**Underwater drone with gripper: product brief**

**Who needs it, and why**
- Harbour crews, fish farmers and salvage divers inspect hulls, nets and moorings, and recover small lost objects, where sending a diver is slow or unsafe.
- One person flies it from the surface over a tether.
- We are a specialist maker selling through dealers, who repair with hand tools.
- Volume: 2,000 a year.

**What it must do**
- Work at 100 m (IP68), in sea and fresh water up to 35 °C, among sand and weed.
- Send 4K video, with at least 2,500 lm of light. The pilot must see the jaws.
- Hold depth, heading and roll, and pitch 45° up and down. Sideways travel is not needed.
- Make way against a 1 m/s current.
- Grip objects up to 85 mm wide with 90 N at the jaw tips, opening or closing within 4 s, and keep hold if power fails.
- Carry 1 kg in the jaws with the hull level.
- Give 45 minutes of ordinary inspection with the lamps on.

**Limits**
- At most 6 kg with the gripper.
- Fits a case of 700 x 400 x 200 mm inside, gripper fitted.
- Battery of at most 100 Wh, so that it may fly.
- Rises by itself when power is lost.
- Survives a 150 N haul on the tether's safety ring and a 100 N knock on the jaw tips.
- Propellers are changed without opening any sealed space. The gripper comes off with hand tools.

**What it connects to**
- Our tether: a four-contact plug, with two contacts for data and two for charging at 12.6 V, 2.5 A.
- The surface station puts 12 V on the data pair while connected. Unplugging must stop every drive and leave no live contact.
- The tether's safety ring, of 5 mm wire.

**Open**
- Layout, processes and suppliers are the design team's choice.

# The design

**What 100 m and 1 kg ask for**

At 100 m the water presses with 10 bar, or 1 N on every mm². A sealed hull of 330 x 460 mm would carry about 150 kN on its deck. So the outer shell floods, and only small volumes stay dry.

The load in the jaws sets the thrusters. Its 10 N hangs 549 mm ahead of the stern thrusters, and the front thruster stands 270 mm ahead of them. Holding level takes 10 x 549 / 270 = 20 N from the front one, while the stern pushes down with 10 N.

**Five thrusters, because the load hangs off centre**

Two horizontal thrusters drive and steer. For depth and pitch, one vertical thruster at each end would do. But a gripper on the centre line would lie across the front thruster's 76 mm mouth. I move it 57 mm to port, where the edge of its 38 mm tube just clears the bore.

A 1 kg load then rolls the hull with 10 N x 57 mm = 0.57 N m. Two things resist, both in proportion to the sine of the roll: the load's own depth, 10 N x 79 mm = 0.79 N m, and the hull's stability, an estimated 52 N x 8 mm = 0.42 N m. With a single stern thruster the hull would list by atan(0.57 / 1.21) = 25°. Two stern pods, 247 mm apart, hold it with a thrust difference of about 5 N. A sixth thruster would only add sideways travel, which nobody asked for.

**One dry pot with flat sides**

Battery and electronics share one pot of PPS-GF40 with 4 mm walls. A plain cylinder is stronger, but ten fittings need flat seats for their O-rings, so the pot has twelve flats, each 33 mm wide. By hand, hoop compression is 61.5/4 = 15 MPa and bending at the corners 33²/(2 x 4²) = 34 MPa, about 50 MPa together.

A flat floor would see 0.75 x 57²/4² = 150 MPa. Dished to a 115 mm radius, it sees 115/(2 x 4) = 14 MPa away from its rim.

The lid is anodised 6061, 9 mm thick in the middle, at about 1.24 x 62²/9² = 59 MPa, with an estimated 68 MPa where a groove thins it to 7 mm. Water cools it, so the motor drivers press against it through a thermal pad.

**Wet motors, with no shaft seals**

A sealed motor needs a shaft seal that holds 10 bar at 7,000 rpm. I flood the motors instead: epoxy-coated stators, open zirconia bearings and 316 shafts. Holes through hub and bell let rinsing water in. Four of them have a 16 mm stack, rated at 0.1 N m with a peak of 0.17. The front one holds up the load in the jaws, so its stack is 24 mm long and rated at 0.1 x 24 / 16 = 0.15 N m. Its driver keeps it to the same peak.

Each propeller suits its duct. I estimate 30 N at 0.16 N m for a drive, 27 N at 0.165 N m for the front and 22 N at 0.12 N m for a pod, all at 7,000 rpm and still to be tested. Torque grows with roughly the fifth power of diameter. The drive's blade shape at the front's 74 mm would ask about four times its torque, so the front blades are narrower and flatter. All foils are the same both ways, since every thruster reverses.

**A gripper with one sealed rod**

A motor at each jaw would need two rotating seals. One geared motor turning a screw needs only a 10 mm sliding rod in two O-rings. Water at 100 m pushes that rod inward with 79 N, which shuts the jaws.

The M8 x 1.25 screw has a lead angle of 3.2°, well under its friction angle of about 8°, so it holds without power. At the motor's 1 N m stall and a thread friction of 0.12, the rod pulls about 1,420 N. Each link then carries 724 N on a 13.9 mm lever, which gives 724 x 13.9 / 86 = 117 N at the shut tips. The 10 mm stroke takes eight turns, or 3.75 s at 128 rpm.

Pins are stainless and run in polymer bushes. With the jaws open at 100 m, where the water adds its 79 N, the worst bush bears 1,120/(5 x 3) = 75 MPa of its rated 80. At 2.5 mm wide it would bear 90. But at a thread friction of 0.10 the rod pulls 1,620 N and the bush bears 85 MPa. So the friction must be measured, and then the motor's current limit lowered or links and bushes made thicker.

**Seeing the jaws**

From the lens, the jaw tips lie about 28° down and 22° to port, or 33° off the axis. A flat window bends that to asin(1.33 x sin 33°) = 46° in air, which puts them about 40° down. A level lens with a 50° vertical field sees only 25° down. I take a 141° lens and tilt it 15° down with its sensor. A 1,500 lm lamp sits on each side.

**Shells, ducts and floats**

At 2,000 a year, moulds pay for the plastic pieces, apart from the turned bezels. The shells are PC-ABS, 2.5 mm thick, and the upper ones meet the lower ones at one level seam. Grilles, propellers and most ducts are PA6-GF30. Each motor's cable runs in a hollow spoke that is open to the outside, which saves a slide in the mould. Metal pieces are turned, milled or laser-cut.

The 5.4 kg vehicle needs 5.3 litres of displacement in the sea. Four closed-cell foam floats make up what the pot and plastic lack, and they are larger to port, over the gripper. Three stainless trim plates of 0.4 N each come off in fresh water.

**Battery, leads and stop**

Nine 18650 cells give 10.8 V x 9 Ah = 97.2 Wh and 45 A. The 12 V on the tether's data pair switches the vehicle on, so pulling the plug stops everything. Leads leave the pot through keyed sockets and potted plugs. No bare wire lies in the flooded hull.

**Building and servicing**

Thrusters, pot, camera, lamps and gripper are built on the bench. All but the gripper drop into the lower shells, the plugs are screwed on, and the upper shells close over them with 21 screws from below. The gripper is then screwed under the belly.

Three top grilles and two inlet guards snap out when pulled with the propeller screws' hex key, hooked behind a ring. Each propeller then comes off with two M3 screws. The gripper comes off with its base and saddle when three M4 screws and one plug are undone. A stainless bar of 38 x 60 mm, which comes in the box with a second saddle, is clamped in that to keep the trim. Bar and second saddle are not in the model yet.

**Check against the brief**

- **Depth and IP68:** the lid's 68 MPa stands against a yield of 276 MPa. A flat's middle sees 15 + 34/2 = 32 MPa, which a hole can triple to 96 MPa. PPS-GF40 breaks at about 190 MPa, but creep and weld lines have still to be worked out. To be pressure-tested.
- **Heat:** from 50 °C in the pack, the controller lowers the current. Full ahead from 25 °C lasts an estimated 14 minutes before that. Work at 35 °C is to be tested.
- **Sand and weed:** not shown. The guards stop only what is thicker than 6.6 mm, and sand reaches the open bearings and the motors' 0.35 mm air gaps. Wear and clogging are to be tested.
- **Video and light:** 4K is met, and the jaw tips are in view. The LEDs give 3,000 lm, of which 2,500 lm, or 83%, must get past reflector and window when warm. To be measured.
- **Attitude:** pitching to 45° needs about 0.3 N m, or 1.1 N at the front thruster. Met by calculation. Holding depth, heading and roll rests on the controller and is to be tested.
- **Current of 1 m/s:** at an assumed drag coefficient of 0.8 the hull takes 0.5 x 1,025 x 0.043 x 0.8 = 18 N, and the drives give 37 N at rated torque. Tether drag is not counted, and has to be worked out from the tether's diameter and length. To be tested.
- **Grip:** opening met, with about 99 mm at the back of the pads, and 3.75 s a stroke. On an 85 mm object the pads slope outward by about 31°, so holding wide, smooth things is to be tested. A round one rests on the faces behind the pads, which are cut back by atan(8/15) = 28° and so slope by only 3°. It needs a friction of tan 3° = 0.05. But a tooth 4.1 mm proud of these faces keeps an 85 mm round sqrt(42.5² - 38.4²) = 18.3 mm ahead of itself, and they end at 21.6 mm. So it sits on their last 3 mm, and whether it stays there is to be tested. The screw keeps hold without power. The 90 N is not surely reached. At a thread friction of 0.15 a gearmotor of 0.8 N m would give 79 N. With a tenth for friction in O-rings and links, 90 N takes 0.8 x 90 / 79 x 1.1 = 1 N m, which is this motor's stall. There is no margin beyond that, so it is to be tested. The screw's 6000 ball bearing must give way to one made for thrust, since 1,420 N is nearly three times the usual axial limit for so small a bearing, a quarter of its static rating of 1.96 kN. The new one's life is to be tested.
- **Holding 1 kg level:** met by calculation. With a fifth in hand for the estimated thrust, the front motor needs 20.3 x 0.165 / 27 x 1.2 = 0.15 N m, which is its rating. With the other motors' 0.1 N m it would give only 16 N of the 20 N for long. To be tested.
- **45 minutes:** the pack allows 130 W on average, and lamps and camera take 27 W. To be tested.
- **Mass:** met, 5.4 kg of 6 kg.
- **Case:** met, 595 x 332 x 173 mm in 700 x 400 x 200 mm.
- **Battery:** met, 97.2 Wh of 100 Wh.
- **Rising without power:** an estimated 0.7 N in the sea, 0.4 N at 100 m, with empty jaws. The long front motor tips the nose down by about 3° at rest, which 0.08 N from its propeller levels. To be trimmed in a tank. Missed with 1 kg in the jaws, which the screw keeps holding: the vehicle then sinks and must be hauled up by its tether. A 1 kg drop weight would bring it to 6.4 kg, over the limit, even before the foam to float that weight, and the model has none. Is hauling acceptable with a load?
- **Tether haul:** about 25 MPa in the eye's stem. The moulded tail round it is to be tested.
- **Knock:** one jaw taking all 100 N sees about 150 MPa at its thinned root, and 176 MPa from a grip of 117 N, against a yield of 276 MPa. The inserts in the belly are to be tested.
- **Service:** met for the gripper and the three vertical propellers. Getting a drive propeller out past the handle is to be tried.
- **Tether and stop:** four contacts and an 8 mm eye for the 5 mm wire are met. The boards' circuits, which must stop the drives and keep the open contacts dead, are not in the model yet and are to be tested.

One danger lies outside the brief. The top grilles' vanes stand up to 22 mm apart at the rim, where a finger could pass. So rings cross them, as in the lower guards, and leave no gap wider than 6.6 mm. The thrust this costs has to be measured. The pod blades turn about 59 mm below the grille's face and lie open once it is out, so the vehicle must be unplugged before a grille or an inlet guard is removed.

design.py (build123d, millimetres) builds the pieces and their assembly, and ends with product, the parts list, where each made piece names the folder of its shop programs. Its other words: bodies: what moves as one, the first standing still; joins: how the copies of a body hold; joints: a tree, each at 0 in the pose drawn; stops: copies that meet at the end of a range; loops: pins that close a linkage; couples: gears, screws, belts and cables; cables: drawn only; order: each copy with the way it comes from, and how far; show: about six seconds of the product at work; yearly: how many are made in a year; spec: the ratings, loads, sizes and flows of such a product; drives: what moves each axis; tools: tool points with their payload; balances: it walks, flies, swims or balances. Part 1 of 4:

FILE: design.py
"""Five-thruster underwater drone with a gripper, rated to 100 m."""
import math
from bisect import bisect
from functools import cache
from itertools import accumulate, pairwise

from build123d import *


# ---- Hull: x to starboard, y forward from the line through the pods, z from the seam between the shells
WALL, LEAN, DRAFT, FIT = 2.5, 0.05, 0.6, 0.2  # lean: the skin's slope at the seam; draft in degrees; play between mouldings
SEAM_Y = 103  # where the black tail meets the orange shells
HALF_WIDTH = [(60, 162), (105, 164), (140, 166), (230, 166), (440, 166)]  # (y, x)
SPINE = [(-40, 45), (70, 44), (110, 45), (150, 49), (200, 50), (280, 51), (350, 47), (440, 46)]  # (y, z) on the centre line
HAUNCH = [(-40, 49), (90, 50), (150, 54), (210, 51), (280, 52), (350, 46), (440, 41)]  # (y, z) over the tunnels
HAUNCH_X, SHOULDER, SIDE_FULL = (40, 125), 43, 2
EGG_Y, NOSE_Y, NOSE_FULL, NOSE_ROUND, NOSE_BLUNT = 181, 427, 2.05, 95, 3.2
TAIL_Y, TAIL_RUN, TAIL_FULL = -27, 106, 2.2
INLET = [(200, 213), (160, 219), (120, 234), (94, 250), (85, 262), (95, 298), (101, 340), (106, 380), (130, 430)]  # plan of the waist
INLET_ROUND = [(180, 14), (240, 14), (270, 33), (320, 56), (370, 39), (440, 20)]  # (y, blend into the deck)
INLET_TUMBLE = [(180, 0), (240, 0), (280, 4), (330, 13), (380, 13), (440, 4)]  # (y, how far the waist falls in at the deck)
OUTLET = [(50, -60), (55, -20), (58, 4), (62, 24), (68, 48), (77, 73), (90, 90), (125, 90), (200, 93)]  # plan of the scoop behind a tunnel
BROW, BROW_ROUND = 5, 4
HANDLE = [(161, 204, 146, 204, 10), (164, 226, 151, 226, 10), (160, 266, 143, 258, 12), (150, 308, 127, 285, 14), (131, 345, 109, 303, 16),
          (103, 373, 92, 316, 17), (70, 382, 66, 322, 17)]  # outer x, y, inner x, y, height
HANDLE_BLEND = 3  # where a handle grows out of the hull
POD_X, POD_R, POD_CURVE, POD_DOME, POD_TOP, POD_BOTTOM, POD_EDGE = 123.5, 39, 94, 64, 42, 44, 4
BEAM_Y, BEAM_R, BEAM_END, BEAM_BLEND = -12, 16, 99, 38
STRUT_X = [(-60, 110), (0, 131), (40, 155), (70, 156), (120, 155.5)]  # (y, x)
STRUT_W, STRUT_H, STRUT_END, STRUT_BLEND = 6, 14, 16, 42
WING_STATIONS = [(156, 107, 0), (155, 80, 0), (153, 50, -28), (139, 24, -38), (123, 0, -52), (98, -8, -80), (70, -12, -90), (0, -12, -90)]  # x, y, direction
HULL_STATIONS = [(95, 0), (NOSE_Y - 2, 0)]  # (y on the centre line, how far the section sweeps aft at the rim)
COWL_STATIONS = [(TAIL_Y + 0.7, 0), (10, 0), (150, 60), (200, 60), (340, 0)]
UNDER, FAR = 2, 80  # lofts run a little past the seam and are trimmed there; far: clear of the skin
KEEL, KEEL_DEPTH, KEEL_EDGE, KEEL_DRAFT = [(58, 44), (157, 74), (275, 60)], 59, 14, 3  # (y, radius) at the seam
PANEL_HALF, PANEL_CORNER, PANEL_TABS_Y = 60.5, 20, (138, 180, 250)
PAD_Y, PAD_R, PAD_Z, PAD_END, PAD_EDGE, PAD_TAPER = 79, 33, 49, 215, 6, 30  # the raised flat under the tether socket
MOUND_R, MOUND_LIP, MOUND_Z, MOUND_SEAT = 65, 43, 54.5, 52
PAD_BLEND, PAD_BLEND_END, DOME_BLEND, MOUND_BLEND = 7, 135, 4, 10  # at the feet of pad, socket's dome and mound
VENT_D, SMALL_VENT_D = 3, 2
DECK_VENTS = [(68.5, 154, 197, 5), (76.5, 146, 209, 7), (84.5, 149, 210, 7), (92.5, 150, 210, 7)]  # x, first y, last y, count
NOSE_VENTS_Y, NOSE_VENTS = 301, [(78.5, 43, 19), (86, 30, 14), (94.5, 12, 7)]  # radius, degrees to each side, count
TAIL_VENTS = [(42, 96, 13), (48.5, 87, 12)]
RING_VENTS_R, RING_VENTS = 48.5, 24
BEAM_DRAINS = [(18, -19), (22, -19)]
BELLY_DRAINS = [(14, 42), (100, 140), (100, 155), (100, 170), (100, 205), (16, 362), (32, 358)]
EYE_Y, EYE_Z, EYE_R, EYE_BORE, EYE_W, EYE_STEM_Y, EYE_SEAT = -27, -15, 6, 8, 7, -19, -6
SOCKET_Y, SOCKET_Z, SOCKET_D, SOCKET_THREAD, CAP_TOP = 82, 54, 21.5, 10, 71
PORT_AT, PORT_TURN = (-24, 74), 18  # the gripper's socket in the keel
SOCKET_HEX, SOCKET_BOSS, SOCKET_STEM, SOCKET_TAIL = 13, (19, 5), 12, 18  # both sockets are keyed by a hexagon in a boss (across, deep), and end in a potted tail
TONGUE, REBATE = (1.35, 2.35, -1.8), (1.2, 2.7, 2)  # the lip in the seam: from and to what depth under the skin, and its height
HULL_LIPS = [((164, 107), (165, 208)), ((85, 266), (93, 308)), ((92, 382), (76, 401))]  # where it starts and ends: flank, waist, nose
WING_LIPS = [((161, 86), (8, -28)), ((64, 4), (152, 86))]  # round the back and round the front of beam, pod and strut

# ---- Screws from below through deep wells into bosses: x, y, height of the joint, screw length
BOSS_D, PILOT_D, WELL_D, WELL_WALL, WELL_FLOOR, SPIGOT, LEAD_IN, CLEAR_M3 = 6, 2.4, 7, 1.8, 3.5, 1.2, 25, 3.4  # lead-in: degrees
LONG_SCREW, SHORT_SCREW, THREAD_GRIP, RELIEF_D = 16, 9.5, 8, 3.1  # a pilot has its size at the screw's tip, and is relieved ahead of the length that grips
RIB, KEY_W = 1.5, 3


def polar(radius, angle):
    return radius * math.cos(math.radians(angle)), radius * math.sin(math.radians(angle))


def both_sides(rows):
    return [(side * x, *rest) for x, *rest in rows for side in ((-1, 1) if x else (1,))]


SHELL_SCREWS = both_sides([(78, 116, 22, LONG_SCREW), (70, 296, 20, LONG_SCREW), (139, 295, 0, SHORT_SCREW), (77, 372, 12, LONG_SCREW)])
TAIL_SCREWS = both_sides([(76, -17, 0, SHORT_SCREW), (148, 29, 0, SHORT_SCREW), (30, -4, 2, LONG_SCREW), (76, 94, 20, LONG_SCREW)])
PANEL_SCREWS = [(0, 324, 24, LONG_SCREW)]

# ---- Ducts: bore and outside radius at the vanes, length of the skirt, flange radius
VANE_H, VANE_W, SPOKE_W, SPOKES, SEAT_T, GUARD_GAP = 5, 1.3, 2, 6, 2.5, 8  # gap: the most from ring to ring
SKIRT_DRAFT = 0.75  # inside and out
CHANNEL_W, CHANNEL_ROOF, CHANNEL_WALL = 5.4, 9, 1.5  # the hollow spoke that keeps a motor's cable from the blades
TOOTH_W, TOOTH_H, TOOTH_SLOPE = 8, 4, 15  # four on a duct's end centre and clock the grille
CATCH_Z, CATCH_W, CATCH_SLIT, BARB_W, BARB, BARB_SLOPE = 18, 5.5, 1.2, 4, 0.75, 50  # two spring arms hold a grille or an inlet guard; a pull of 20 to 30 N frees it
CATCH_GAP, DUCT_RIB = 0.45, 1.6  # from a grille to the ribs under the deck that its barbs hook under; the ribs by which the deck holds a duct down
FRONT_Y, FRONT_TOP, FRONT_JOINT = 270, 55, 18
FRONT_GRILLE = dict(bore=38.3, outside=40.5, skirt=FRONT_TOP - VANE_H - FRONT_JOINT, flange=None, hub=17, vanes=10, first=31, sweep=20)
FRONT_DUCT = dict(bore=38, outside=41.3, skirt=KEEL_DEPTH - VANE_H + FRONT_JOINT, flange=44, ribs=43.9)
POD_GRILLE = dict(bore=26.3, outside=28.5, skirt=POD_TOP + 0.5 - VANE_H, flange=None, hub=11.5, vanes=8, first=36, sweep=17)
POD_GUARD = dict(bore=26.2, outside=28.5, skirt=POD_BOTTOM - VANE_H, flange=30.3, ribs=31.3)
TUNNEL_X, TUNNEL_R, MOUTH_Y, MOUTH_R, INLET_Y, INLET_SLANT = 122, 29.5, 90, 33, 237, 26
DUCT_Y, DRIVE_DUCT = 125, dict(bore=29, outside=31.7, skirt=50, flange=None)
DUCT_END = DUCT_Y + VANE_H + DRIVE_DUCT["skirt"]
INLET_GUARD, LAND_R, GUARD_ARM = dict(bore=27.5, outside=TUNNEL_R - FIT, skirt=1.5, flange=None), 28.5, 34  # it stands on a land that the propeller passes; arm: degrees
GUARD_Y = DUCT_END + WALL + INLET_GUARD["skirt"]
LINER_RIBS_Y = (DUCT_Y - 4.2, DUCT_END + 4.2)
LINER_BOSSES_Y, LINER_JOINT = (138, 172), 42  # two screws from the belly hold each tunnel against its thrust
TUNNEL_SCREWS = both_sides([(TUNNEL_X, y, -LINER_JOINT, SHORT_SCREW) for y in LINER_BOSSES_Y])
DIMPLE_Y, DIMPLE_ANGLE, DIMPLE_R, DIMPLE_DEPTH = 114, 35, 5.5, 0.6  # in the liners, behind the ducts

# ---- Thruster, measured from the motor's seat: a flooded 2216 outrunner, in front a 2224, on two open ceramic 684 bearings
SHAFT_D, MOTOR_BEARING, MOTOR_TUBE_D, MOTOR_TUBE_Z, BASE_T, BASE_SCREWS_R = 4, (4, 9, 4), 11, 27, 6.5, 9.5
STATOR_D, STATOR_Z, COILS, ROTOR_D, ROTOR_Z, AIR_GAP = 22, (9, 25), (6.8, 10.3, 2), 27.5, (8.5, 30.5), 0.35  # coils: radii, and how far they stand past the stack
BELL_SPIGOT_D, BELL_Z, BELL_TOP, PROP_SCREWS_R = 25.5, 28, 34, 8.5
SHAFT_CLIP, PIN_CLIP, CLIP_PLAY = (3.2, 7, 0.6), (4, 9, 0.7), 0.05  # DIN 6799: groove, outside, thickness
SHIM = (4.05, 5.5, 0.5)  # between the lower clip and the inner ring, so that the thrust goes through the balls
END_FLOAT, BELL_RECESS_D, BELL_RECESS_Z = 0.15, 8, 32.2  # one clip lies under the bearings, one in the bell's recess
HUB_R, HUB_Z, HUB_WAIST, HUB_T = 15.6, 5.3, 13, 2.5  # the hub is widest at its waist, where its mould parts
LEAD_SLOT_DEPTH, RISER_R, RISER_D, LEAD_Z = 3.4, 9.3, 5, 0.75  # the cable lies under the base; its cores are potted in the riser
FLUSH_D, FLUSH_ANGLES, DRAIN_D, DRAIN_ANGLE = 3.4, (60, 120, 240, 300), 2, 135  # rinsing water goes in through hub and bell, and leaves the bearing tube by a cross hole
DRAIN_Z = (BASE_T + STATOR_Z[0]) / 2
FRONT_MORE = 8  # the front motor's stack is this much longer, since it holds up the load in the jaws
BLADES, BLADE_Z, TIP_GAP = 3, 18, 0.9
FOIL_ROOT, FOIL_TIP, FOIL_EDGE, FOIL_FULL = 2.4, 1.5, 0.3, 0.6  # thicknesses; the foil is the same both ways, since every thruster reverses
# Radius, pitch, and degrees that a blade spans. At 7000 rpm a drive propeller gives 30 N for 0.16 N m, the front one 27 N for 0.165 N m, and a pod's 22 N for 0.12 N m.
PROPELLERS = {"drive": (DRIVE_DUCT["bore"] - TIP_GAP, 40, 60), "pod": (POD_GUARD["bore"] - TIP_GAP, 40, 72), "front": (FRONT_DUCT["bore"] - TIP_GAP, 27, 26)}

# ---- Pressure housing: a twelve-sided pot with a dished floor, under an aluminium lid
POT_Y, POT_SIDES, POT_A, POT_WALL, POT_DRAFT = 157, 12, 61.5, 4, 0.75  # a: from the axis to a flat, under the flange
POT_FLOOR, DISH_R, KNUCKLE_R, DISH_RIM, POT_FLANGE, POT_RIM, POT_FLANGE_R = -56, 115, 14, 64, 23.5, 28, 71
POT_RIBS, POT_RIB_TOP, POT_RIB_W = (-18, 18), -41, 3
LID_T, LID_SPIGOT, LID_SCREWS_R, LID_SCREWS, LID_RING = 7, 2, 67.5, 6, (123, 2.5)
LID_GROOVE = (49, 8, 2)  # radius, width and depth: room for the soldered pins behind the driver board
EAR_R, EAR_D = 77, 11
EAR_SCREWS = [(EAR_R * math.cos(math.radians(a)), POT_Y + EAR_R * math.sin(math.radians(a)), POT_FLANGE, LONG_SCREW) for a in (60, 120, 240, 300)]
GLAND_D, GLAND_RING, GLAND_BORE, GLAND_OUT, GLAND_IN = 8, (8, 1.5), 5, 12, 9  # penetrators, on camera, lamps and gripper
PORTS_Z, PORT_RING, PORT_IN, PORT_COLLAR, PORT_NOSE, PLUG_END, ELBOW = 6, (10, 1.5), 10, (16, 3), (12, 10), 20, (15.5, 11)  # sockets M10 x 1; elbow: height, reach
COLLAR_CORNERS, PORT_KEY = 19, (2.6, 2.4, 12)  # a fitting's square collar lies between two ribs: their height, width, and the length of collar that they flank
LONG_PLUG, LONG_PORTS = 32, ("front", "nose", "tether")  # these plugs lie over foam; the sleeves of their nuts reach past flange and screw wells, to be turned from above
BREAKOUT = [polar(2.6, 120 * k) for k in range(3)]  # where the leads of camera and lamps leave the nose's plug, each in its own moulded outlet
MOTOR_PORTS = {"front": 135, "port pod": 225, "starboard pod": 315, "port drive": 165, "starboard drive": 15}
LEAD_PORTS = {"nose": 45, "tether": 285, "gripper": 255}
PORTS = MOTOR_PORTS | LEAD_PORTS | {"sensor": 195, "valve": 345}
CELL_D, CELL_L = 18.6, 67  # 18650 cells with their wrap and end tabs
PACK_TOP = POT_RIB_TOP + CELL_D * (1 + math.sqrt(3) / 2)
XT90, XT90_TOP, BATTERY_ANGLE, BATTERY_R, BATTERY_PITCH, BATTERY_HOLE = (21, 10, 15), 23, 65, 48, 11, 3.9  # the pack's socket, an XT90 with its mouth up
STRAP_W, STRAP_T, STRAP_HOLES, STRAP_Z, STRAP_FOOT, TAPE_T, TAPE_GAP = 16, 1, 41.5, -32, 46, 3, 2  # the strap squeezes its foam lining by a third
BOARD_T, DRIVER_D, CONTROL_D, POST_L = 1.6, 112, 88, 11
CHANNELS = {"front": 120, "port pod": 240, "starboard pod": 300, "port drive": 180, "starboard drive": 0}  # each bridge has a sixth of the driver board
FIXING_R, POST_ANGLES, SCREW_ANGLES = 38, (90, 210, 330), (30, 150, 270)
PAD_RING, PAD_T, STANDOFF_D, STANDOFF_T = (30, 45), 1, 6, 0.8  # rings behind the driver board: its screws clamp on them, and the pad is squeezed by a fifth
MR30, MR30_R, MR30_PITCH, MR30_HOLE = (11.5, 5.3, 7), 49.5, 3.5, 1.8  # a motor's socket on the driver board
STACK, STACK_ANGLE, STACK_PITCH, STACK_H = 8, 60, 2.54, 8.3  # the header of two rows between the boards, in the middle of both
PLUG_R, PLUGS = 35, {"nose": 45, "sensor": 185, "tether": 290, "gripper": 250, "pack": 112}  # on the control board

# ---- Floats and trim
FLOAT_PLAN = [(86, 200), (86, 226), (81, 244), (81, 276), (104, 300), (104, 402)]
FLOAT_WING = [(40, 126), (170, 126), (170, 204), (150, 204), (120, 222), (81, 244), (40, 204)]  # beside the housing and round the tunnel: to port only, over the gripper
FLOAT_WINDOW = [(10, 354), (10, 362), (64, 362), (68, 376), (28, 387)]  # round the cradles of camera and lamps
FLOAT_GAP, FLOAT_LANE, FLOAT_PLAY, FLOAT_DRAFT = (-2.5, 14.5), 45, 0.4, 1.2  # plugs and cables lie in the gap
FLOAT_LAND = [(72, 242), (80, 242), (80, 276), (88, 302), (88, 362), (66, 362), (66, 270)]  # fills it where no cable runs
FLOAT_BRIDGE = [(-76, 246), (-56, 282), (-29, 308), (0, 316), (24, 310), (24, 330), (-44, 330), (-76, 358)]
STERN_LOBE, LOBE_DEPTH = [(24, -11), (24, 2), (38, 2), (38, 27)], 10
TAIL_FILL_Y, TAIL_FILL, TAIL_FLOAT_END = 27, (75, 48, 12), 86.5  # between the cables: width, length, corner
TENON_Y, TENON, TENON_DEPTH = 38, (40, 24, 10), 8  # of the tail float in the keel float: width, length, corner
TAIL_FLOAT_PLAN = [(48, 0.5), (53, 30), (65, 70), (65, TAIL_FLOAT_END), (17, TAIL_FLOAT_END), (17, 53)]
TRIM_Y, TRIM_PLATE, TRIM_T, TRIM_PLATES = 203, (66, 48, 8), 2, 3  # under the centre of buoyancy: width, length, corner
TRIM_SCREWS = both_sides([(22, TRIM_Y)])

# ---- Camera and lamps: outside, bore, window, thread, length, back wall, O-ring, cable offset
CAMERA = dict(d=50, bore=36, glass=(44, 5), thread=46, length=46, back=9, ring=39, offset=0)
LAMP = dict(d=34, bore=22, glass=(28, 4), thread=30, length=36, back=24, ring=24, offset=-6)
CAMERA_FRONT, CAMERA_TILT, LAMP_AT, LAMP_TOE = 421, 15, (56, 409), 15  # lens and sensor look down, so that the jaws stand in its view
WINDOW_CORD, BEZEL_LIP, POD_THREAD, NECK, POD_GROOVE = 1.5, 2, 7, 5, (9, 12, 2.5)  # groove: from, to, depth
BEZEL_SKIRT = POD_THREAD + 1.4  # stays 0.6 off the shoulder, so the bezel always seats on the glass
CAMERA_SCREWS_R, CAMERA_FEET, LED_SCREWS_R, LED_T, M2_DEPTH, GLAND_TAP = 12, 16, 8, 1.6, 5.5, 13

# ---- Gripper, measured along its axis from its rear face; it lies to port, clear of the front thruster's jet
GRIP_X, GRIP_Y, GRIP_Z, GRIP_LENGTH, TUBE_D, TUBE_BORE, TUBE_SEAT, HEAD_D = -57, 205, -79, 350, 38, 33, 33.5, 44
CAP_L, SPIGOT_L, TUBE_END, HEAD_END, SEAL_GROOVE, TUBE_SCREWS = 10, 16, 228, 273, (30.3, 2.7), 4.5
TUBE_MOUTH, MOUTH_L = 34.5, 7  # wider than the O-rings, which pass the screw holes untouched
SLEEVE_D, SLEEVE_Z, CARRIER_THREAD, CARRIER_Z, CARRIER_BORE, SCREW_BEARING = 32, 152, 28, 138, 22, (10, 26, 8)
WAIST_D, WAIST_Z = 23, (174, 197)  # the sleeve is lightened between bearing and key
BEARING_Z, NUT_BORE, NUT_Z, NUT_L, KEY_Z, KEY_D = 162, 17, 177, 33, 203, 4
GEARMOTOR, GEARMOTOR_SCREWS_R, COLLAR_D, COLLAR_Z, GRUB_Z, GRUB_D = (25, 68), 8.5, 13, 145, 149, 4
LEAD_D, LEAD_PITCH, LEAD_END, ROD_D, STROKE = 8, 1.25, 198, 10, 10
ROD_BORE, ROD_RING, ROD_GROOVE, ROD_SEALS, BUSH_D, BUSH_L, BUSH_Z = 10.2, (9.5, 1.5), (12.4, 2), (229, 233.5), 12, 8, 237.5  # rings and bush stay in the head, and the ground rod runs in them
NUT_BORE_END = NUT_Z + NUT_L + STROKE  # the nut's stop when the jaws are open
PIVOT_X, PIVOT_Z, JAW_PIN_D, JAW_T, CLEVIS_Z, CHEEK, CHEEK_Z = 15, 264, 5, 10, 246, 10, 256  # cheek: from the axis to the flats under the pins' heads
LINK_PIN, LINK_L, LINK_W, LINK_T, ROD_PIN_D = (6, 26), 31, 9, 3, 5  # the pin in the shut jaw, from the axis and the pivots' line
PIN_PRESS, BUSH_PRESS, BUSH_PLAY = 0.02, 0.04, 0.12  # the pins stand fast in the aluminium; all that turns is polymer on stainless steel, whose bore closes as it is pressed in and as it swells
PIVOT_BUSH, LINK_BUSH, ROD_PIN_BUSH = (JAW_PIN_D, 7, JAW_T), (JAW_PIN_D, 6, LINK_T), (ROD_PIN_D, 6, LINK_T)  # bore, outside, length
ROD_PIN_Z = PIVOT_Z + LINK_PIN[1] - math.sqrt(LINK_L ** 2 - LINK_PIN[0] ** 2)
JAW_L, JAW_STEP = GRIP_LENGTH - PIVOT_Z, (8, 31.5)
JAW = [(8.5, -6.5, 6), (21.5, -6.5, 6), (24, 42, 60), (17, 70, 30), (6, JAW_L, 3), (0, JAW_L, 1), (0, 79, 1), (8, 64, 8), (6.5, 58, 1), (12, 52, 4), (9, 45, 1), (11.5, 39, 4),
       (1, 31, 4), (1, 21, 5), (10, 9, 4)]  # x, y, corner radius
SADDLE_Y, SADDLE_T, SADDLE_WALL, MOUNT_T, CLAMP_X, SLIT, LUG_H = 345, 12, 4, 5, 27.5, 3, 8.6
SADDLE_HOLES, SADDLE_DEPTH, INSERT_BOSS = (-28, 39), 50, 10  # its foot stands on two bosses of the belly
BASE_W, BASE_HEEL, BASE_HEEL_T, BASE_HOLE, BASE_SLOT, BASE_UNDER_HEADS = 34, 32, 8, (9, -17), 16, 3  # the bracket behind the gripper
SADDLE_SCREWS, CAP_SCREWS = [(GRIP_X + x, SADDLE_Y) for x in SADDLE_HOLES], both_sides([(12.5, -7), (12.5, 7)])
KEEL_SCREWS = [(GRIP_X + BASE_HOLE[0], GRIP_Y + BASE_HOLE[1]), *TRIM_SCREWS]
LIFT = -GRIP_Z + TUBE_D / 2 + SADDLE_WALL  # the seam's height over the floor


# ======== The sculpted skin
def rounded(rows, times=6):
    """A fair curve laid into a polygon of rows, as many rows."""
    for _ in range(times):
        rows = [rows[0], *(tuple(p + (q - p) * t for p, q in zip(a, b)) for a, b in pairwise(rows) for t in (0.25, 0.75)), rows[-1]]
    return rows


def between(places, rows, at):
    k = min(max(bisect(places, at), 1), len(places) - 1)
    t = (at - places[k - 1]) / (places[k] - places[k - 1])
    return [p + (q - p) * t for p, q in zip(rows[k - 1], rows[k])]


def profile(table):
    """A size that changes smoothly along the hull."""
    rows = rounded(table)
    places = [r[0] for r in rows]
    return lambda at: between(places, rows, at)[1]


def flank(points):
    """How far a place lies to the left of a fair curve in plan."""
    (x0, y0), (x1, y1) = points[0], points[-1]
    c, s = (v / math.dist(points[0], points[-1]) for v in (x1 - x0, y1 - y0))
    line = profile([(x * c + y * s, y * c - x * s) for x, y in points])

    def distance(x, y):
        u = x * c + y * s
        return (y * c - x * s - line(u)) / math.hypot(1, (line(u + 8) - line(u - 8)) / 16)
    return distance


def filleted(a, b, size):
    """Two forms joined with a blend."""
    return min(a, b) - max(size - abs(a - b), 0) ** 3 / (6 * size * size)


def eased(a, b, size):
    """One form trimmed by another, the edge rounded."""
    return -filleted(-a, -b, size)


def fade(v, a, b):
    t = min(max((v - a) / (b - a), 0), 1)
    return t * t * (3 - 2 * t)


half_width, spine, haunch, inlet_round, inlet_tumble, strut_x = map(profile, (HALF_WIDTH, SPINE, HAUNCH, INLET_ROUND, INLET_TUMBLE, STRUT_X))
inlet, outlet = flank(INLET), flank(OUTLET)


# A form tells how far a place lies outside the skin.
def egg_form(x, y, z):
    """The one smooth body from which hull and tail are both carved."""
    ahead, wide = max(y - EGG_Y, 0) / (NOSE_Y - EGG_Y), half_width(y)
    nose = fade(ahead, 0.2, 1)
    plan = ((x / wide) ** NOSE_FULL + ahead ** NOSE_FULL) ** (1 / NOSE_FULL)
    side = max(1 - (1 - plan - LEAN * z / wide) / ((1 - nose) * SHOULDER / wide + nose * NOSE_ROUND / (NOSE_Y - EGG_Y)), 0)
    aft = max(1 - (y - TAIL_Y - LEAN * z) / TAIL_RUN, 0)
    high = spine(y) + (haunch(y) - spine(y)) * fade(x, *HAUNCH_X)
    full = SIDE_FULL + (NOSE_BLUNT - SIDE_FULL) * nose
    return ((side ** full + aft ** TAIL_FULL + abs(z / high) ** full) ** (1 / full) - 1) * SHOULDER


def hull_form(x, y, z):
    waist = LEAN * z + inlet_tumble(y) * (z / SHOULDER) ** 2 - inlet(abs(x), y)
    return eased(egg_form(abs(x), y, z), waist, inlet_round(y))


def cowl_form(x, y, z):
    deck, scoop = egg_form(abs(x), y, z), LEAN * z - outlet(abs(x), y)
    return eased(eased(deck, (deck + scoop + BROW) * math.sqrt(0.5), BROW_ROUND), scoop, BROW_ROUND)


def wing_form(x, y, z):
    """The cross beam, a pod and its strut, blended."""
    x = abs(x)
    pod = (math.hypot(math.hypot(x - POD_X, y) / POD_R, z / POD_CURVE) - 1) * POD_R + LEAN * z / 2
    beam = math.hypot(y - BEAM_Y, max(x - BEAM_END, 0), z) - BEAM_R + LEAN * z
    strut = math.hypot(x - strut_x(y), max(STRUT_END - y, 0), max(z - STRUT_H + STRUT_W, 0)) - STRUT_W + LEAN * z
    return eased(filleted(filleted(pod, beam, BEAM_BLEND), strut, STRUT_BLEND), (z - POD_DOME) / 2, 12)


def reach(form, path):
    """How far the skin lies along a path that starts inside it."""
    near, far = 0, 0
    while (depth := form(*path(far))) < 0:
        near, far = far, far + max(-depth, 1)
    for _ in range(14):
        middle = (near + far) / 2
        near, far = (middle, far) if form(*path(middle)) < 0 else (near, middle)
    return far


def deck(x, y, form=hull_form):
    """The height of the skin over the seam."""
    return reach(form, lambda z: (x, y, z))


def spaced(run, values, count):
    return [between(run, [(v,) for v in values], run[-1] * k / (count - 1))[0] for k in range(count)]


def arch(form, line, count, fine, sweep):
    """Points on the skin over a line in plan, closer together where it bends; sweep is 90 degrees for half an arch or 180."""
    wide, high = reach(form, lambda s: (*line(s), 0)), deck(*line(0), form) + UNDER

    def hit(angle):
        u, v = wide * math.cos(angle), high * math.sin(angle)
        ray = lambda s: (*line(s * u / math.hypot(u, v)), s * v / math.hypot(u, v) - UNDER)
        return Vector(ray(reach(form, ray)))
    angles = [math.radians(sweep) * k / fine for k in range(fine + 1)]
    steps = [b - a for a, b in pairwise(map(hit, angles))]
    bends = [0, *(a.get_angle(b) for a, b in pairwise(steps)), 0]
    length = sum(s.length for s in steps)
    weights = [s.length / length + (a + b) / 2 / sweep * 0.6 for s, (a, b) in zip(steps, pairwise(bends))]
    for _ in range(fine // 8):
        weights = [(a + 2 * b + c) / 4 for a, b, c in zip([weights[0], *weights], weights, [*weights[1:], weights[-1]])]
    return [hit(a) for a in spaced([0, *accumulate(weights)], angles, count)]


def sections(form, line_at, rows, count, sweep):
    """Arches along a body, closer together where its shape changes fast."""
    stations = [k / 160 for k in range(161)]
    rough = [arch(form, line_at(t), 7, 16, sweep) for t in stations]
    moves = [[q - p for p, q in zip(a, b)] for a, b in pairwise(rough)]
    bends = [0, *(max(p.get_angle(q) for p, q in zip(a[:3], b[:3])) for a, b in pairwise(moves)), 0]
    weights = [max(m.length for m in move) + (a + b) / 5 for move, (a, b) in zip(moves, pairwise(bends))]
    for _ in range(4):
        weights = [(a + 2 * b + c) / 4 for a, b, c in zip([weights[0], *weights], weights, [*weights[1:], weights[-1]])]
    return [arch(form, line_at(t), count, 80, sweep) for t in spaced([0, *accumulate(weights)], stations, rows)]


def mirrored(points):
    return [Vector(-p.X, p.Y, p.Z) for p in reversed(points)]


def across(form, stations, rows, count):
    """Sections from side to side of a body that is the same to port and starboard."""
    table = rounded(stations)
    places = [r[0] for r in table]

    def line_at(t):
        y, bow = between(places, table, places[0] + (places[-1] - places[0]) * math.sin(t * math.pi / 2) ** 2)
        return lambda s: (s, y - bow * (s / HALF_WIDTH[0][1]) ** 2)
    return [half + mirrored(half[:-1]) for half in sections(form, line_at, rows, count, 90)]


@cache
def hull_sections():
    return across(hull_form, HULL_STATIONS, 56, 20)


@cache
def cowl_sections():
    return across(cowl_form, COWL_STATIONS, 68, 30)


@cache
def wing_sections():
    table = rounded(WING_STATIONS)
    run = [0, *accumulate(math.dist(a[:2], b[:2]) for a, b in pairwise(table))]

    def line_at(t):
        x, y, turn = between(run, table, run[-1] * t)
        line = lambda s: (x + s * math.cos(math.radians(turn)), y + s * math.sin(math.radians(turn)))
        middle = sum(way * reach(wing_form, lambda s: (*line(way * s), 0)) for way in (1, -1)) / 2
        return lambda s: line(middle + s)
    starboard = sections(wing_form, line_at, 46, 27, 180)
    return starboard + [mirrored(row)[::-1] for row in starboard[-2::-1]]


@cache
def handle_sections():
    rows = rounded(HANDLE)
    run = [0, *accumulate(math.dist(a[:2], b[:2]) for a, b in pairwise(rows))]
    grid = []
    for k in range(16):
        x0, y0, x1, y1, high = between(run, rows, run[-1] * k / 15)
        outer, inner = Vector(x0, y0), Vector(x1, y1)
        turns = [math.pi * j / 12 for j in range(13)]
        lean = 3 * LEAN
        grid.append([(outer + inner) / 2 + (outer - inner) / 2 * math.cos(a) * (1 - lean * math.sin(a)) * (1 + lean / 5) + Vector(0, 0, (high + 1) * math.sin(a) - 1) for a in turns])
    return grid


@cache
def lofted(skin, inset):
    """The solid over the seam through a skin's sections, moved in by inset."""
    grid = skin()
    last, top = len(grid) - 1, len(grid[0]) - 1
    wires = []
    for i, row in enumerate(grid):
        normals = [(grid[min(i + 1, last)][j] - grid[max(i - 1, 0)][j]).cross((row[min(j + 1, top)] - row[j]).normalized() + (row[j] - row[max(j - 1, 0)]).normalized() if 0 < j < top else row[min(j + 1, top)] - row[max(j - 1, 0)]).normalized() for j in range(top + 1)]
        shifts = [n * math.copysign(inset, -normals[top // 2].Z) for n in normals]
        if i in (0, last):
            square = (row[-1] - row[0]).cross(Vector(0, 0, 1)).normalized()
            shifts = [s + square * (shifts[top // 2] - s).dot(square) for s in shifts]
        points = [p + s for p, s in zip(row, shifts)]
        wires.append(Wire([Edge.make_spline(points, parameters=list(range(top + 1))), Edge.make_line(points[-1], points[0])]))
    return Solid.make_loft(wires).split(Plane.XY)


# ======== Plain features
def half_section(points):
    """A half section (r, z) to revolve about Z; a third number chamfers that corner."""
    with BuildSketch(Plane.XZ) as sketch:
        Polygon(*chamfered(points), align=None)
    return sketch.sketch


def chamfered(points):
    corners = []
    for before, (r, z, *size), after in zip([points[-1], *points], points, [*points[1:], points[0]]):
        ways = [(Vector(*p[:2]) - Vector(r, z)).normalized() * size[0] for p in (before, after)] if size else [Vector()]
        corners += [(r + way.X, z + way.Y) for way in ways]
    return corners


def drawn(height, angle=DRAFT):
    """What a wall moves by over this height, at a draft angle."""
    return abs(height) * math.tan(math.radians(angle))


def post(x, y, z0, z1, d, opens=1):
    """A drafted round column, d across at z0; it widens toward z1, or narrows."""
    return Solid.make_cone(d / 2, d / 2 + opens * drawn(z1 - z0), abs(z1 - z0), Plane((x, y, z0), z_dir=(0, 0, z1 - z0)))


def rib(length, width, z0, z1=FAR, at=Location()):
    """A drafted rib, this size at z0 and thicker toward z1."""
    grow = 2 * drawn(z1 - z0)
    ends = [Wire.make_rect(length + more, width + more, Plane.XY.offset(z)) for z, more in ((z0, 0), (z1, grow))]
    return at * Solid.make_loft(ends, ruled=True)


def slab(y0=-FAR, y1=NOSE_Y + FAR, z0=-FAR, z1=2 * FAR, x0=-200, x1=200):
    return Solid.make_box(x1 - x0, y1 - y0, z1 - z0, Plane((x0, y0, z0)))


def arc_of(y, radius, middle, half, count):
    return [(x, y + ahead) for x, ahead in (polar(radius, middle - half + 2 * half * k / (count - 1)) for k in range(count))]


def flipped(places):
    """Places on a piece that is built upside down."""
    return [(-x, *rest) for x, *rest in places]


def outline(half):
    return [*half, *flipped(half)[::-1]]


def holes(places, d, z0=5):
    return [Solid.make_cylinder(d / 2, FAR, Plane((x, y, z0))) for x, y, *_ in places]


# ======== Bodies of the four shells. The lower ones are built upside down, as they lie in their moulds.
@cache
def hull_body(inset, handles=True):
    with BuildPart() as body:
        add(lofted(hull_sections, inset))
        if handles:
            handle = lofted(handle_sections, inset)
            add([handle, handle.mirror(Plane.YZ)])
        if handles and not inset:
            fillet(body.edges().filter_by(lambda edge: (edge @ 0.5).Z > 1 and abs((edge @ 0.5).X) > PANEL_HALF), HANDLE_BLEND)
    return body.part


@cache
def keel_body(inset):
    with BuildPart() as body:
        with BuildSketch():
            for (y0, r0), (y1, r1) in pairwise(KEEL):
                turn = math.degrees(math.asin((r0 - r1) / (y1 - y0)))
                side = [Vector(0, y) + Vector(polar(r - inset, turn)) for y, r in ((y0, r0), (y1, r1))]
                Polygon(*side, *mirrored(side), align=None)
            for y, r in KEEL:
                with Locations((0, y)):
                    Circle(r - inset)
        extrude(amount=KEEL_DEPTH - inset, taper=KEEL_DRAFT)
        fillet(body.faces().sort_by(Axis.Z)[-1].edges(), KEEL_EDGE - inset)
    return body.part


@cache
def wing_body(inset, top):
    """Beam, pods and struts, the pods cut off at their height with a round edge."""
    with BuildPart() as crown:
        with BuildSketch(Plane.XZ) as section:
            rim = reach(wing_form, lambda r: (POD_X, -r, top)) - 0.5 - inset * 0.6
            Polygon((0, top - inset), (rim, top - inset), (rim + 8, top - inset - 16), (POD_R + 4, FAR), (0, FAR), align=None)
            fillet(section.vertices().sort_by_distance((rim, top))[0], POD_EDGE - inset)
        revolve(axis=Axis.Z)
    with BuildPart() as body:
        add(lofted(wing_sections, inset))
        add([Pos(x, 0) * crown.part for x in (-POD_X, POD_X)], mode=Mode.SUBTRACT)
    return body.part


@cache
def tail_body(inset, top):
    with BuildPart() as body:
        add(lofted(cowl_sections, inset))
        add(wing_body(inset, top))
    return body.part


def deck_fittings(inset):
    """The pad under the socket, the socket's dome, and the mound round the front grille."""
    with BuildPart() as pad:
        with BuildSketch(Plane.XY.offset(PAD_Z - 16)):
            with Locations((0, (PAD_Y + PAD_END) / 2)):
                SlotCenterToCenter(PAD_END - PAD_Y, 2 * (PAD_R + drawn(16, PAD_TAPER) - inset * 1.2), rotation=90)
        extrude(amount=16 - inset, taper=PAD_TAPER)
        fillet(pad.faces().sort_by(Axis.Z)[-1].edges(), PAD_EDGE - inset)
        with Locations((0, PAD_END, PAD_Z)):
            Box(FAR * 2, FAR * 2, FAR, mode=Mode.SUBTRACT, align=(Align.CENTER, Align.MIN, Align.CENTER))
    with BuildPart() as dome:
        with BuildSketch(Plane.XZ) as section:
            flat = SOCKET_D / 2 + 2 - inset * 0.5
            Polygon((0, PAD_Z - 6), (flat + 7, PAD_Z - 6), (flat, SOCKET_Z - inset), (0, SOCKET_Z - inset), align=None)
            fillet(section.vertices().sort_by_distance((flat, SOCKET_Z))[0], 4.5 - inset)
        revolve(axis=Axis.Z)
    with BuildPart() as mound:
        lip, top = MOUND_LIP + inset * 0.2 - 0.2, MOUND_Z - inset * (MOUND_Z - MOUND_SEAT) / WALL
        revolve(half_section([(0, 40), (MOUND_R - inset * 4.2, 40), (lip, top), (0, top)]), Axis.Z)
    return [pad.part, Pos(0, SOCKET_Y) * dome.part, Pos(0, FRONT_Y) * mound.part]


def pad_blend():
    """A hollow fillet from the pad's round edge down into the deck; it runs out as the deck rises."""
    flat, both = PAD_R - drawn(PAD_EDGE, (90 - PAD_TAPER) / 2), PAD_EDGE + PAD_BLEND
    side = range(PAD_BLEND_END, PAD_Y, -14)
    wires = []
    for y, angle in [*((y, 0) for y in side), *((PAD_Y, -angle) for angle in range(0, 181, 20)), *((y, -180) for y in reversed(side))]:
        place = lambda r, z=0: Vector(0, y, z) + Vector(polar(r, angle))
        foot, sunk = deck(*tuple(place(flat + both - 2))[:2], cowl_form), 0.8 if y == PAD_BLEND_END else 0.2
        slope = math.acos(1 - (PAD_Z - foot) / both)
        arc = [(flat + both * math.sin(slope) - PAD_BLEND * math.sin(a), foot - sunk + PAD_BLEND * (1 - math.cos(a))) for a in (slope, slope / 2, 0)]
        corners = [place(*arc[2]), place(arc[2][0], foot - 1.5), place(arc[0][0] - 1, foot - 1.5), place(*arc[0])]
        wires.append(Wire([Edge.make_three_point_arc(*(place(*point) for point in arc)), *(Edge.make_line(*ends) for ends in pairwise(corners))]))
    return Solid.make_loft(wires)


@cache
def deck_body(inset):
    with BuildPart() as body:
        add(tail_body(inset, POD_TOP))
        for fitting, blend in zip(deck_fittings(inset), (0, DOME_BLEND, MOUND_BLEND)):
            add(fitting)
            if blend and not inset:
                fillet(body.edges(Select.NEW), blend)
        if not inset:
            add(pad_blend())
    return body.part


def panel_plan(grow):
    """All that belongs to the black tail, with its panel that runs forward round the front grille."""
    with BuildSketch(Plane.XY.offset(-FAR / 2)) as plan:
        with Locations((0, SEAM_Y + grow)):
            Rectangle(400, 200, align=(Align.CENTER, Align.MAX))
        with Locations((0, FRONT_Y / 2)):
            SlotCenterToCenter(FRONT_Y, 2 * (PANEL_HALF + grow), rotation=90)
        fillet([v for v in plan.vertices() if abs(v.X) < 100 and abs(v.Y - SEAM_Y) < 1], PANEL_CORNER - grow)
    return plan.sketch


# ======== What is moulded into the shells
def pod_place(optic, side=0):
    """Where the camera (side 0) or a lamp lies: its Z looks ahead, from its back face."""
    x, y = (side * LAMP_AT[0], LAMP_AT[1]) if side else (0, CAMERA_FRONT)
    return Pos(x, y) * Rot(Z=-side * LAMP_TOE) * Pos(0, -optic["length"] - optic["glass"][1] - BEZEL_LIP) * Rot(X=-90)


OPTICS = [(CAMERA, 0), (LAMP, -1), (LAMP, 1)]


def tunnel_mouths(aft):
    """The openings for both liners, in the tail or in the hull."""
    with BuildPart() as mouth:
        with Locations(Plane.XZ.offset(-SEAM_Y - 5 if aft else -DUCT_END - 20).shift_origin((TUNNEL_X, SEAM_Y + 5 if aft else DUCT_END + 20, 0))):
            Cylinder((MOUTH_R if aft else TUNNEL_R + WALL) + FIT, 30 if aft else 70, rotation=(0, 0, -90), align=(Align.CENTER, Align.CENTER, Align.MIN if aft else Align.MAX))
        if aft:
            add(slab(y1=MOUTH_Y - FIT, x0=TUNNEL_X + 18), mode=Mode.SUBTRACT)
        else:
            split(bisect_by=Plane((TUNNEL_X, INLET_Y + 5.5, 0), z_dir=(*polar(-1, 90 - INLET_SLANT - 5), 0)))
    return [mouth.part, mouth.part.mirror(Plane.YZ)]


def nose_mouths():
    return [pod_place(optic, side) * Solid.make_cylinder(optic["d"] / 2 + FIT, 26, Plane.XY.offset(optic["length"] - 6)) for optic, side in OPTICS]


def cradles():
    """Ribs that hold the liners, the camera and the lamps between the shells."""
    ribs = []
    for y in LINER_RIBS_Y:
        with BuildPart() as cradle:
            add(rib(84, RIB, 0, at=Pos(TUNNEL_X + 7, y)))
            add(Solid.make_cylinder(TUNNEL_R + WALL + FIT / 2, 20, Plane((TUNNEL_X, y - 10, 0), x_dir=(0, 0, -1), z_dir=(0, 1, 0))), mode=Mode.SUBTRACT)
            add(slab(z1=KEY_W / 2 + FIT, x1=TUNNEL_X), mode=Mode.SUBTRACT)
        ribs += [cradle.part, cradle.part.mirror(Plane.YZ)]
    for optic, side in OPTICS:
        (start, end, depth), d = POD_GROOVE, optic["d"]
        with BuildPart() as cradle:
            add(rib(d + 1, RIB + 0.5, 0, at=Pos(0, (start + end) / 2)))
            add(Solid.make_cylinder(d / 2 - depth + FIT / 2, 20, Plane.XZ.offset(-20).rotated((0, 0, 0))), mode=Mode.SUBTRACT)
            add(rib(d + 1, RIB, 0, at=Pos(0, NECK - RIB)))
            add(rib(d - 2 * NECK + FIT, 6, d / 2 - 2, -1, Pos(0, NECK - RIB - 1)), mode=Mode.SUBTRACT)
            add(Solid.make_cylinder(d / 2 + FIT, 8, Plane.XZ.offset(-7)) & slab(z0=d / 2 - 8, x0=NECK - d / 2, x1=d / 2 - NECK), mode=Mode.SUBTRACT)
        ribs += [pod_place(optic, side) * Rot(X=90) * solid for solid in cradle.solids()]
    return ribs


def boss_end(joint):
    return POT_RIM if joint == POT_FLANGE else joint - SPIGOT


def bosses(screws):
    return [post(x, y, boss_end(z), FAR, BOSS_D) for x, y, z, _ in screws]


def pilot(mouth, tip, floor):
    """A drafted hole for a tapping screw that comes from below, with a lead-in; the heights of its mouth, the screw's tip and its floor."""
    start = max(tip - THREAD_GRIP, mouth + 0.3)
    return turned([(0, mouth - 1), (RELIEF_D / 2 + drawn(start - mouth + 1), mouth - 1), (RELIEF_D / 2, start), (PILOT_D / 2 + drawn(tip - start - 0.3), start + 0.3),
                   (PILOT_D / 2 - drawn(floor - tip), floor), (0, floor)])


def pilots(screws, form):
    return [Pos(x, y) * pilot(boss_end(z), z - WELL_FLOOR + length, min(deck(x + dx, y + dy, form) for dx in (-1, 1) for dy in (-1, 1)) - WALL) for x, y, z, length in screws]


def wells(screws):
    return [post(x, y, -z, FAR, WELL_D + 2 * WELL_WALL) for x, y, z, _ in screws]


def well_bores(screws):
    return [post(x, y, WELL_FLOOR - z, FAR, WELL_D) for x, y, z, _ in screws]


def well_floors(screws):
    """The screw's hole, and the tapered recess that finds the boss's end."""
    recess = lambda x, y, z: Solid.make_cone((BOSS_D + FIT) / 2, (BOSS_D + FIT) / 2 + drawn(SPIGOT + 1, LEAD_IN), SPIGOT + 1, Plane((x, y, SPIGOT - z), z_dir=(0, 0, -1)))
    return [post(x, y, WELL_FLOOR + 1 - z, -z - 1, CLEAR_M3) for x, y, z, _ in screws] + [recess(x, y, z) for x, y, z, _ in screws if z != POT_FLANGE]


def lips(body, runs, size):
    """Strips that follow a body's seam to starboard: the upper half's tongues, or the lower half's rebates."""
    seam, (outer, inner, high) = body.faces().sort_by(Axis.Z)[0], size
    count = round(seam.outer_wire().length / 4)
    rim, root, strips = seam.outer_wire().positions([k / count for k in range(count)]), -math.copysign(0.5, high), []
    for ends in runs:
        first, last = (min(range(count), key=lambda k: (rim[k] - Vector(end)).length) for end in ends)
        first, last = (first, last) if (last - first) % count < count / 2 else (last, first)
        wires = []
        for k in range(first, first + (last - first) % count + 1):
            point, inward = rim[k % count], (rim[(k + 1) % count] - rim[(k - 1) % count]).normalized().cross(Vector(0, 0, 1))
            inward = inward if seam.is_inside(point + inward * outer) else -inward
            corners = ((outer, root), (inner, root), (inner - drawn(high, 2), high), (outer + drawn(high, 2), high))
            wires.append(Wire.make_polygon([point + inward * depth + Vector(0, 0, z) for depth, z in corners]))
        strips.append(Solid.make_loft(wires))
    return strips


@cache
def hull_lips(size):
    return lips(hull_body(0, False), HULL_LIPS, size)


@cache
def tail_lips(size):
    return lips(wing_body(0, POD_TOP), WING_LIPS, size)


def duct_key(duct, x, y, z0, angle):
    """A tooth under the skin that keeps a duct from turning."""
    return rib(6, KEY_W, z0, at=Pos(x, y) * Rot(Z=angle) * Pos(duct["outside"] + 3.6, 0))


def grille_ribs():
    """Under the deck, round each opening: ribs that stand on the duct, and two shorter ones for the grille's barbs"""
    ribs = []
    for x, y, size, top, length, width, stands, hooks in ((0, FRONT_Y, FRONT_GRILLE, FRONT_TOP - VANE_H, 3.1, KEY_W, (45, 135, 225, 315), (0, 180)),
                                                          (POD_X, 0, POD_GRILLE, POD_GRILLE["skirt"], 20, RIB, (135, 315), (90, 270)),
                                                          (-POD_X, 0, POD_GRILLE, POD_GRILLE["skirt"], 20, RIB, (45, 225), (90, 270))):
        for angles, z, gap in ((stands, top - size["skirt"] + 0.05, CATCH_GAP + FIT), (hooks, top - CATCH_Z - FIT, CATCH_GAP)):
            ribs += [rib(length, width, z, at=Pos(x, y) * Rot(Z=angle) * Pos(size["outside"] + gap + length / 2, 0)) for angle in angles]
    return ribs


def socket_boss(x, y, z):
    return post(x, y, z - SOCKET_BOSS[1], FAR, SOCKET_BOSS[0])


def socket_hole(x, y, z, turn=0):
    with BuildPart() as hole:
        with BuildSketch(Plane.XY.offset(z + 1)), Locations((x, y)):
            RegularPolygon((SOCKET_HEX + FIT) / 2, 6, major_radius=False, rotation=turn)
        extrude(amount=-SOCKET_BOSS[1] - 2)
    return hole.part


def pod_openings(top):
    return holes(both_sides([(POD_X, 0)]), 2 * (POD_GUARD["outside"] + FIT), top - 10)


def starboard(body):
    """A shell is built as its half toward +X, and mirrored."""
    return body.split(Plane.YZ)


def both_halves(half):
    return half.fuse(half.mirror(Plane.YZ), glue=True)


def in_wall(room):
    """A room that reaches a little into its shell's wall, to trim what is added to one side only."""
    return Pos(Z=1) * room


def room_less(room, features):
    with BuildPart() as hollow:
        add(starboard(room))
        add(features, mode=Mode.SUBTRACT)
    return hollow.part


def past_seam(features):
    """What stands out of a shell beyond the seam."""
    return [part for feature in features if (box := feature.bounding_box()).min.Z < -0.1 and box.max.X > 0 for part in (feature & slab(z1=0, x0=0)).solids()]


def panel_tabs():
    tabs = []
    for x, y in both_sides([(PANEL_HALF, y) for y in PANEL_TABS_Y]):
        under = min(deck(x + dx, y + dy) for dx in (-5, 5) for dy in (-6, 6)) - WALL - 0.1
        tabs.append((x, y, under))
    return tabs


def deck_vents():
    vents = both_sides([(x, y0 + (y1 - y0) * k / (count - 1)) for x, y0, y1, count in DECK_VENTS for k in range(count)])
    vents += [place for radius, half, count in NOSE_VENTS for place in arc_of(NOSE_VENTS_Y, radius, 90, half, count)]
    return [Solid.make_cylinder(VENT_D / 2, 12, Plane((x, y, deck(x, y) - WALL - 2))) for x, y in vents]

@cache
def make_upper_shell():
    inside = bosses(SHELL_SCREWS) + cradles()
    tabs = [slab(y - 6, y + 6, under - 2, under, x - 4, x + 4) + slab(y - 6, y + 6, under, under + 1.8, x + FIT / 2, x + 4) for x, y, under in panel_tabs() if x > 0]  # the dark panel lies on these
    with BuildPart() as half:
        add(starboard(hull_body(0)))
        add(room_less(hull_body(WALL), inside), mode=Mode.SUBTRACT)
        extrude(panel_plan(FIT / 2), amount=2 * FAR, mode=Mode.SUBTRACT)
        add(past_seam(inside) + hull_lips(TONGUE) + tabs)
        add(tunnel_mouths(False) + nose_mouths() + pilots(SHELL_SCREWS, shell_form) + deck_vents(), mode=Mode.SUBTRACT)
    return both_halves(half.part)


def shell_form(x, y, z):
    """The hull, and the crest of its handles."""
    return hull_form(x, y, z) if hull_form(x, y, 0) < 0 else z - HANDLE[2][4]


@cache
def belly_body(inset):
    with BuildPart() as body:
        add(hull_body(inset))
        add(slab(y1=SEAM_Y + FIT / 2), mode=Mode.SUBTRACT)
        add(keel_body(inset))
    return body.part


BELLY_SCREWS = SHELL_SCREWS + PANEL_SCREWS + EAR_SCREWS + TUNNEL_SCREWS


@cache
def make_lower_shell():
    floor, socket = KEEL_DEPTH - WALL, (-PORT_AT[0], PORT_AT[1], KEEL_DEPTH)
    inside = wells(BELLY_SCREWS) + cradles() + [duct_key(FRONT_DUCT, 0, FRONT_Y, floor - 2, -90)]
    with BuildPart() as half:
        add(starboard(belly_body(0)))
        add(room_less(belly_body(WALL), inside), mode=Mode.SUBTRACT)
        add(past_seam(inside))
        add(tunnel_mouths(False) + nose_mouths() + well_bores(BELLY_SCREWS) + hull_lips(REBATE), mode=Mode.SUBTRACT)
        add(well_floors(BELLY_SCREWS) + holes([(0, FRONT_Y)], 2 * (FRONT_DUCT["outside"] + FIT), floor - 5) + holes(BELLY_DRAINS, VENT_D, 36), mode=Mode.SUBTRACT)
    with BuildPart() as inner_bosses:
        add([post(x, y, floor - 5, FAR, 9) for x, y in flipped(KEEL_SCREWS)] + [post(x, y, SADDLE_DEPTH - 7, FAR, 9) for x, y in flipped(SADDLE_SCREWS[1:])] + [socket_boss(*socket)])
        add(in_wall(belly_body(WALL)), mode=Mode.INTERSECT)
    with BuildPart() as outer_bosses:
        add([post(x, y, SADDLE_DEPTH, 20, INSERT_BOSS) for x, y in flipped(SADDLE_SCREWS)])
        add(in_wall(belly_body(WALL)), mode=Mode.SUBTRACT)
    with BuildPart() as shell:
        add(both_halves(half.part))
        add(inner_bosses.part)
        add(outer_bosses.part)
        add(holes(flipped(KEEL_SCREWS + SADDLE_SCREWS), 5, 21) + [socket_hole(*socket, -PORT_TURN)], mode=Mode.SUBTRACT)  # heat-set inserts M4
    return shell.part


def tail_form(x, y, z):
    return min(cowl_form(x, y, z), wing_form(x, y, z))


@cache
def make_upper_tail():
    screws = TAIL_SCREWS + PANEL_SCREWS + EAR_SCREWS
    inside = bosses(screws) + grille_ribs() + [socket_boss(0, SOCKET_Y, SOCKET_Z)]
    vents = [place for radius, half, count in TAIL_VENTS for place in arc_of(PAD_Y, radius, -90, half, count)]
    vents += [(x, FRONT_Y + y) for x, y in (polar(RING_VENTS_R, 360 * k / RING_VENTS) for k in range(RING_VENTS))]
    with BuildPart() as half:
        add(starboard(deck_body(0)))
        add(room_less(deck_body(WALL), inside), mode=Mode.SUBTRACT)
        extrude(panel_plan(-FIT / 2), amount=2 * FAR, mode=Mode.INTERSECT)
        add(past_seam(inside) + tail_lips(TONGUE))
        add(tunnel_mouths(True) + pilots(screws, tail_form) + pod_openings(POD_TOP), mode=Mode.SUBTRACT)
        add(holes([(0, FRONT_Y)], 2 * (FRONT_GRILLE["outside"] + FIT), 45) + [socket_hole(0, SOCKET_Y, SOCKET_Z)] + holes(vents, SMALL_VENT_D, 30), mode=Mode.SUBTRACT)
    return both_halves(half.part)


def eye_pocket(more=0):
    return rib(EYE_W + FIT + 2 * more, 18 + 2 * more, -EYE_SEAT - more, at=Pos(0, EYE_STEM_Y + EYE_W / 2 + FIT / 2 - 9))


@cache
def make_lower_tail():
    inside = wells(TAIL_SCREWS) + [eye_pocket(WALL)]
    with BuildPart() as half:
        add(starboard(tail_body(0, POD_BOTTOM)))
        add(room_less(tail_body(WALL, POD_BOTTOM), inside), mode=Mode.SUBTRACT)
        add([slab(y0=SEAM_Y - FIT / 2), keel_body(-FIT)], mode=Mode.SUBTRACT)
        add(past_seam(inside))
        add(tunnel_mouths(True) + well_bores(TAIL_SCREWS) + pod_openings(POD_BOTTOM) + [eye_pocket()] + tail_lips(REBATE), mode=Mode.SUBTRACT)
        add(well_floors(TAIL_SCREWS) + holes([(0, EYE_STEM_Y)], 4.4, 1) + holes(BEAM_DRAINS, SMALL_VENT_D), mode=Mode.SUBTRACT)
    with BuildPart() as keys:
        add([duct_key(POD_GUARD, side * POD_X, 0, POD_BOTTOM - WALL - 1.6, side * 90) for side in (-1, 1)])
        add(in_wall(wing_body(WALL, POD_BOTTOM)), mode=Mode.INTERSECT)
    return both_halves(half.part) + keys.part


# ======== Tunnels, ducts and grilles
def liner_notches(hand):  # for the duct's key and for the motor's cable
    seat = DRIVE_DUCT["outside"] + FIT
    key = rib(10, VANE_H + FIT, KEY_W / 2 + FIT, -1, Pos(hand * (seat + 4.5), DUCT_Y + VANE_H / 2 - MOUTH_Y))
    return [key, rib(10, CHANNEL_ROOF + SEAT_T, CHANNEL_W / 2 + 1, -1, Pos(-hand * (seat + 4.5), DUCT_Y + VANE_H + (CHANNEL_ROOF - SEAT_T) / 2 - MOUTH_Y))]


@cache
def make_liner_half(hand):
    """Half a tunnel liner, along Y from its mouth; hand 1 has its long side and the cable's notch toward -X."""
    start, end, outside = DUCT_Y - FIT / 2 - MOUTH_Y, DUCT_END + FIT / 2 - MOUTH_Y, TUNNEL_R + WALL
    seat, length, land = DRIVE_DUCT["outside"] + FIT, INLET_Y - MOUTH_Y, DUCT_END + WALL - MOUTH_Y
    with BuildPart() as liner:
        with BuildSketch() as section:
            with BuildLine():
                Polyline((TUNNEL_R, 7), (TUNNEL_R, start - 0.3), (seat, start), (seat, end), (LAND_R, end + 0.4), (LAND_R, land - 0.1), (TUNNEL_R, land), (TUNNEL_R, length + 20), (outside, length + 20),
                         (outside, end + 2.8), (seat + WALL, end + 2.3), (seat + WALL, start - 2.3), (outside, start - 2.8), (outside, 12), (MOUTH_R, 9), (MOUTH_R, 0.1), (MOUTH_R - 1.2, 0))
                TangentArc((TUNNEL_R, 7), (MOUTH_R - 1.2, 0), tangent=(0, -1))
            make_face()
        revolve(axis=Axis((0, 0, 0), (0, -1, 0)), revolution_arc=180)
        split(bisect_by=Plane((0, length, 0), z_dir=(-hand * math.sin(math.radians(INLET_SLANT)), -math.cos(math.radians(INLET_SLANT)), 0)))
        add(rib(5, 8, KEY_W / 2, 0, Pos(-hand * (outside + 1.2), start - 6)))  # keys it under a cradle
        add(liner_notches(hand), mode=Mode.SUBTRACT)
        pocket = INLET_GUARD["skirt"] + 0.3  # for a barb of the inlet guard
        add(rib(BARB_W + 2 * FIT, pocket, TUNNEL_R + BARB, TUNNEL_R - 0.5, Pos(0, land + FIT + pocket / 2)), mode=Mode.SUBTRACT)
        for y in LINER_BOSSES_Y:  # the belly's screws take those of the lower half
            add(post(0, y - MOUTH_Y, LINER_JOINT + SPIGOT, seat + WALL - 1, BOSS_D))
            add(Pos(0, y - MOUTH_Y) * Rot(X=180) * pilot(-LINER_JOINT - SPIGOT, SHORT_SCREW - LINER_JOINT - WELL_FLOOR, -seat - WALL), mode=Mode.SUBTRACT)
        with Locations(*[Pos(0, DIMPLE_Y - MOUTH_Y) * Rot(Y=side * DIMPLE_ANGLE) * Pos(0, 0, TUNNEL_R + DIMPLE_DEPTH - DIMPLE_R) * Rot(X=90) for side in (-1, 1)]):
            Sphere(DIMPLE_R, rotation=(0, 0, -90), mode=Mode.SUBTRACT)
    return liner.part


def duct_ring(duct, flange_t=0):
    """The wall of a duct. Vanes lie below z = 0, where its mould parts; the skirt rises from there."""
    bore, outside, skirt, flange = duct["bore"], duct["outside"], duct["skirt"], duct["flange"]
    lip = [(bore + 0.5, -VANE_H, 0.4), (outside - 0.1, -VANE_H, 0.4)]
    collar = [(outside, -flange_t), (flange - 0.05, -flange_t), (flange, 0)] if flange else []
    top = [(outside - drawn(skirt, SKIRT_DRAFT), skirt, 0.3), (bore + drawn(skirt, SKIRT_DRAFT), skirt, 0.3)] if skirt else []
    with BuildPart() as ring:
        revolve(half_section([(bore, 0), *lip, *collar, (outside, 0), *top]), Axis.Z)
    return ring.part


def teeth(z, way, play):
    """Four tapered teeth that stand from z, up or down, as two crossed bars."""
    root, tip = TOOTH_W / 2 + play + drawn(1, TOOTH_SLOPE), TOOTH_W / 2 + play - drawn(TOOTH_H + 2 * play, TOOTH_SLOPE)
    with BuildPart() as bars:
        with BuildSketch(*[Plane.XZ.rotated((0, 0, turn)) for turn in (45, 135)]):
            Polygon(*outline([(root, z - way), (tip, z + way * (TOOTH_H + 2 * play))]), align=None)
        extrude(amount=FAR, both=True)
    return bars.part


def spoked(duct, hub, first=0):
    """Straight spokes from a hub, crossed by rings: no gap is wider than 6.6."""
    gaps = math.ceil((duct["bore"] - hub) / GUARD_GAP)
    with BuildPart() as guard:
        for k in range(1, gaps):
            middle = hub + (duct["bore"] - hub + 1.6) * k / gaps - 0.8
            revolve(half_section([(middle - 0.8, 0), (middle - 0.6, 1 - VANE_H), (middle + 0.6, 1 - VANE_H), (middle + 0.8, 0)]), Axis.Z)
        for k in range(first, SPOKES):
            add(rib(duct["bore"] - hub + 1.8, SPOKE_W - 0.1, 0.5 - VANE_H, 0, Rot(Z=360 * k / SPOKES) * Pos((duct["bore"] + hub) / 2, 0)))
    return guard.part
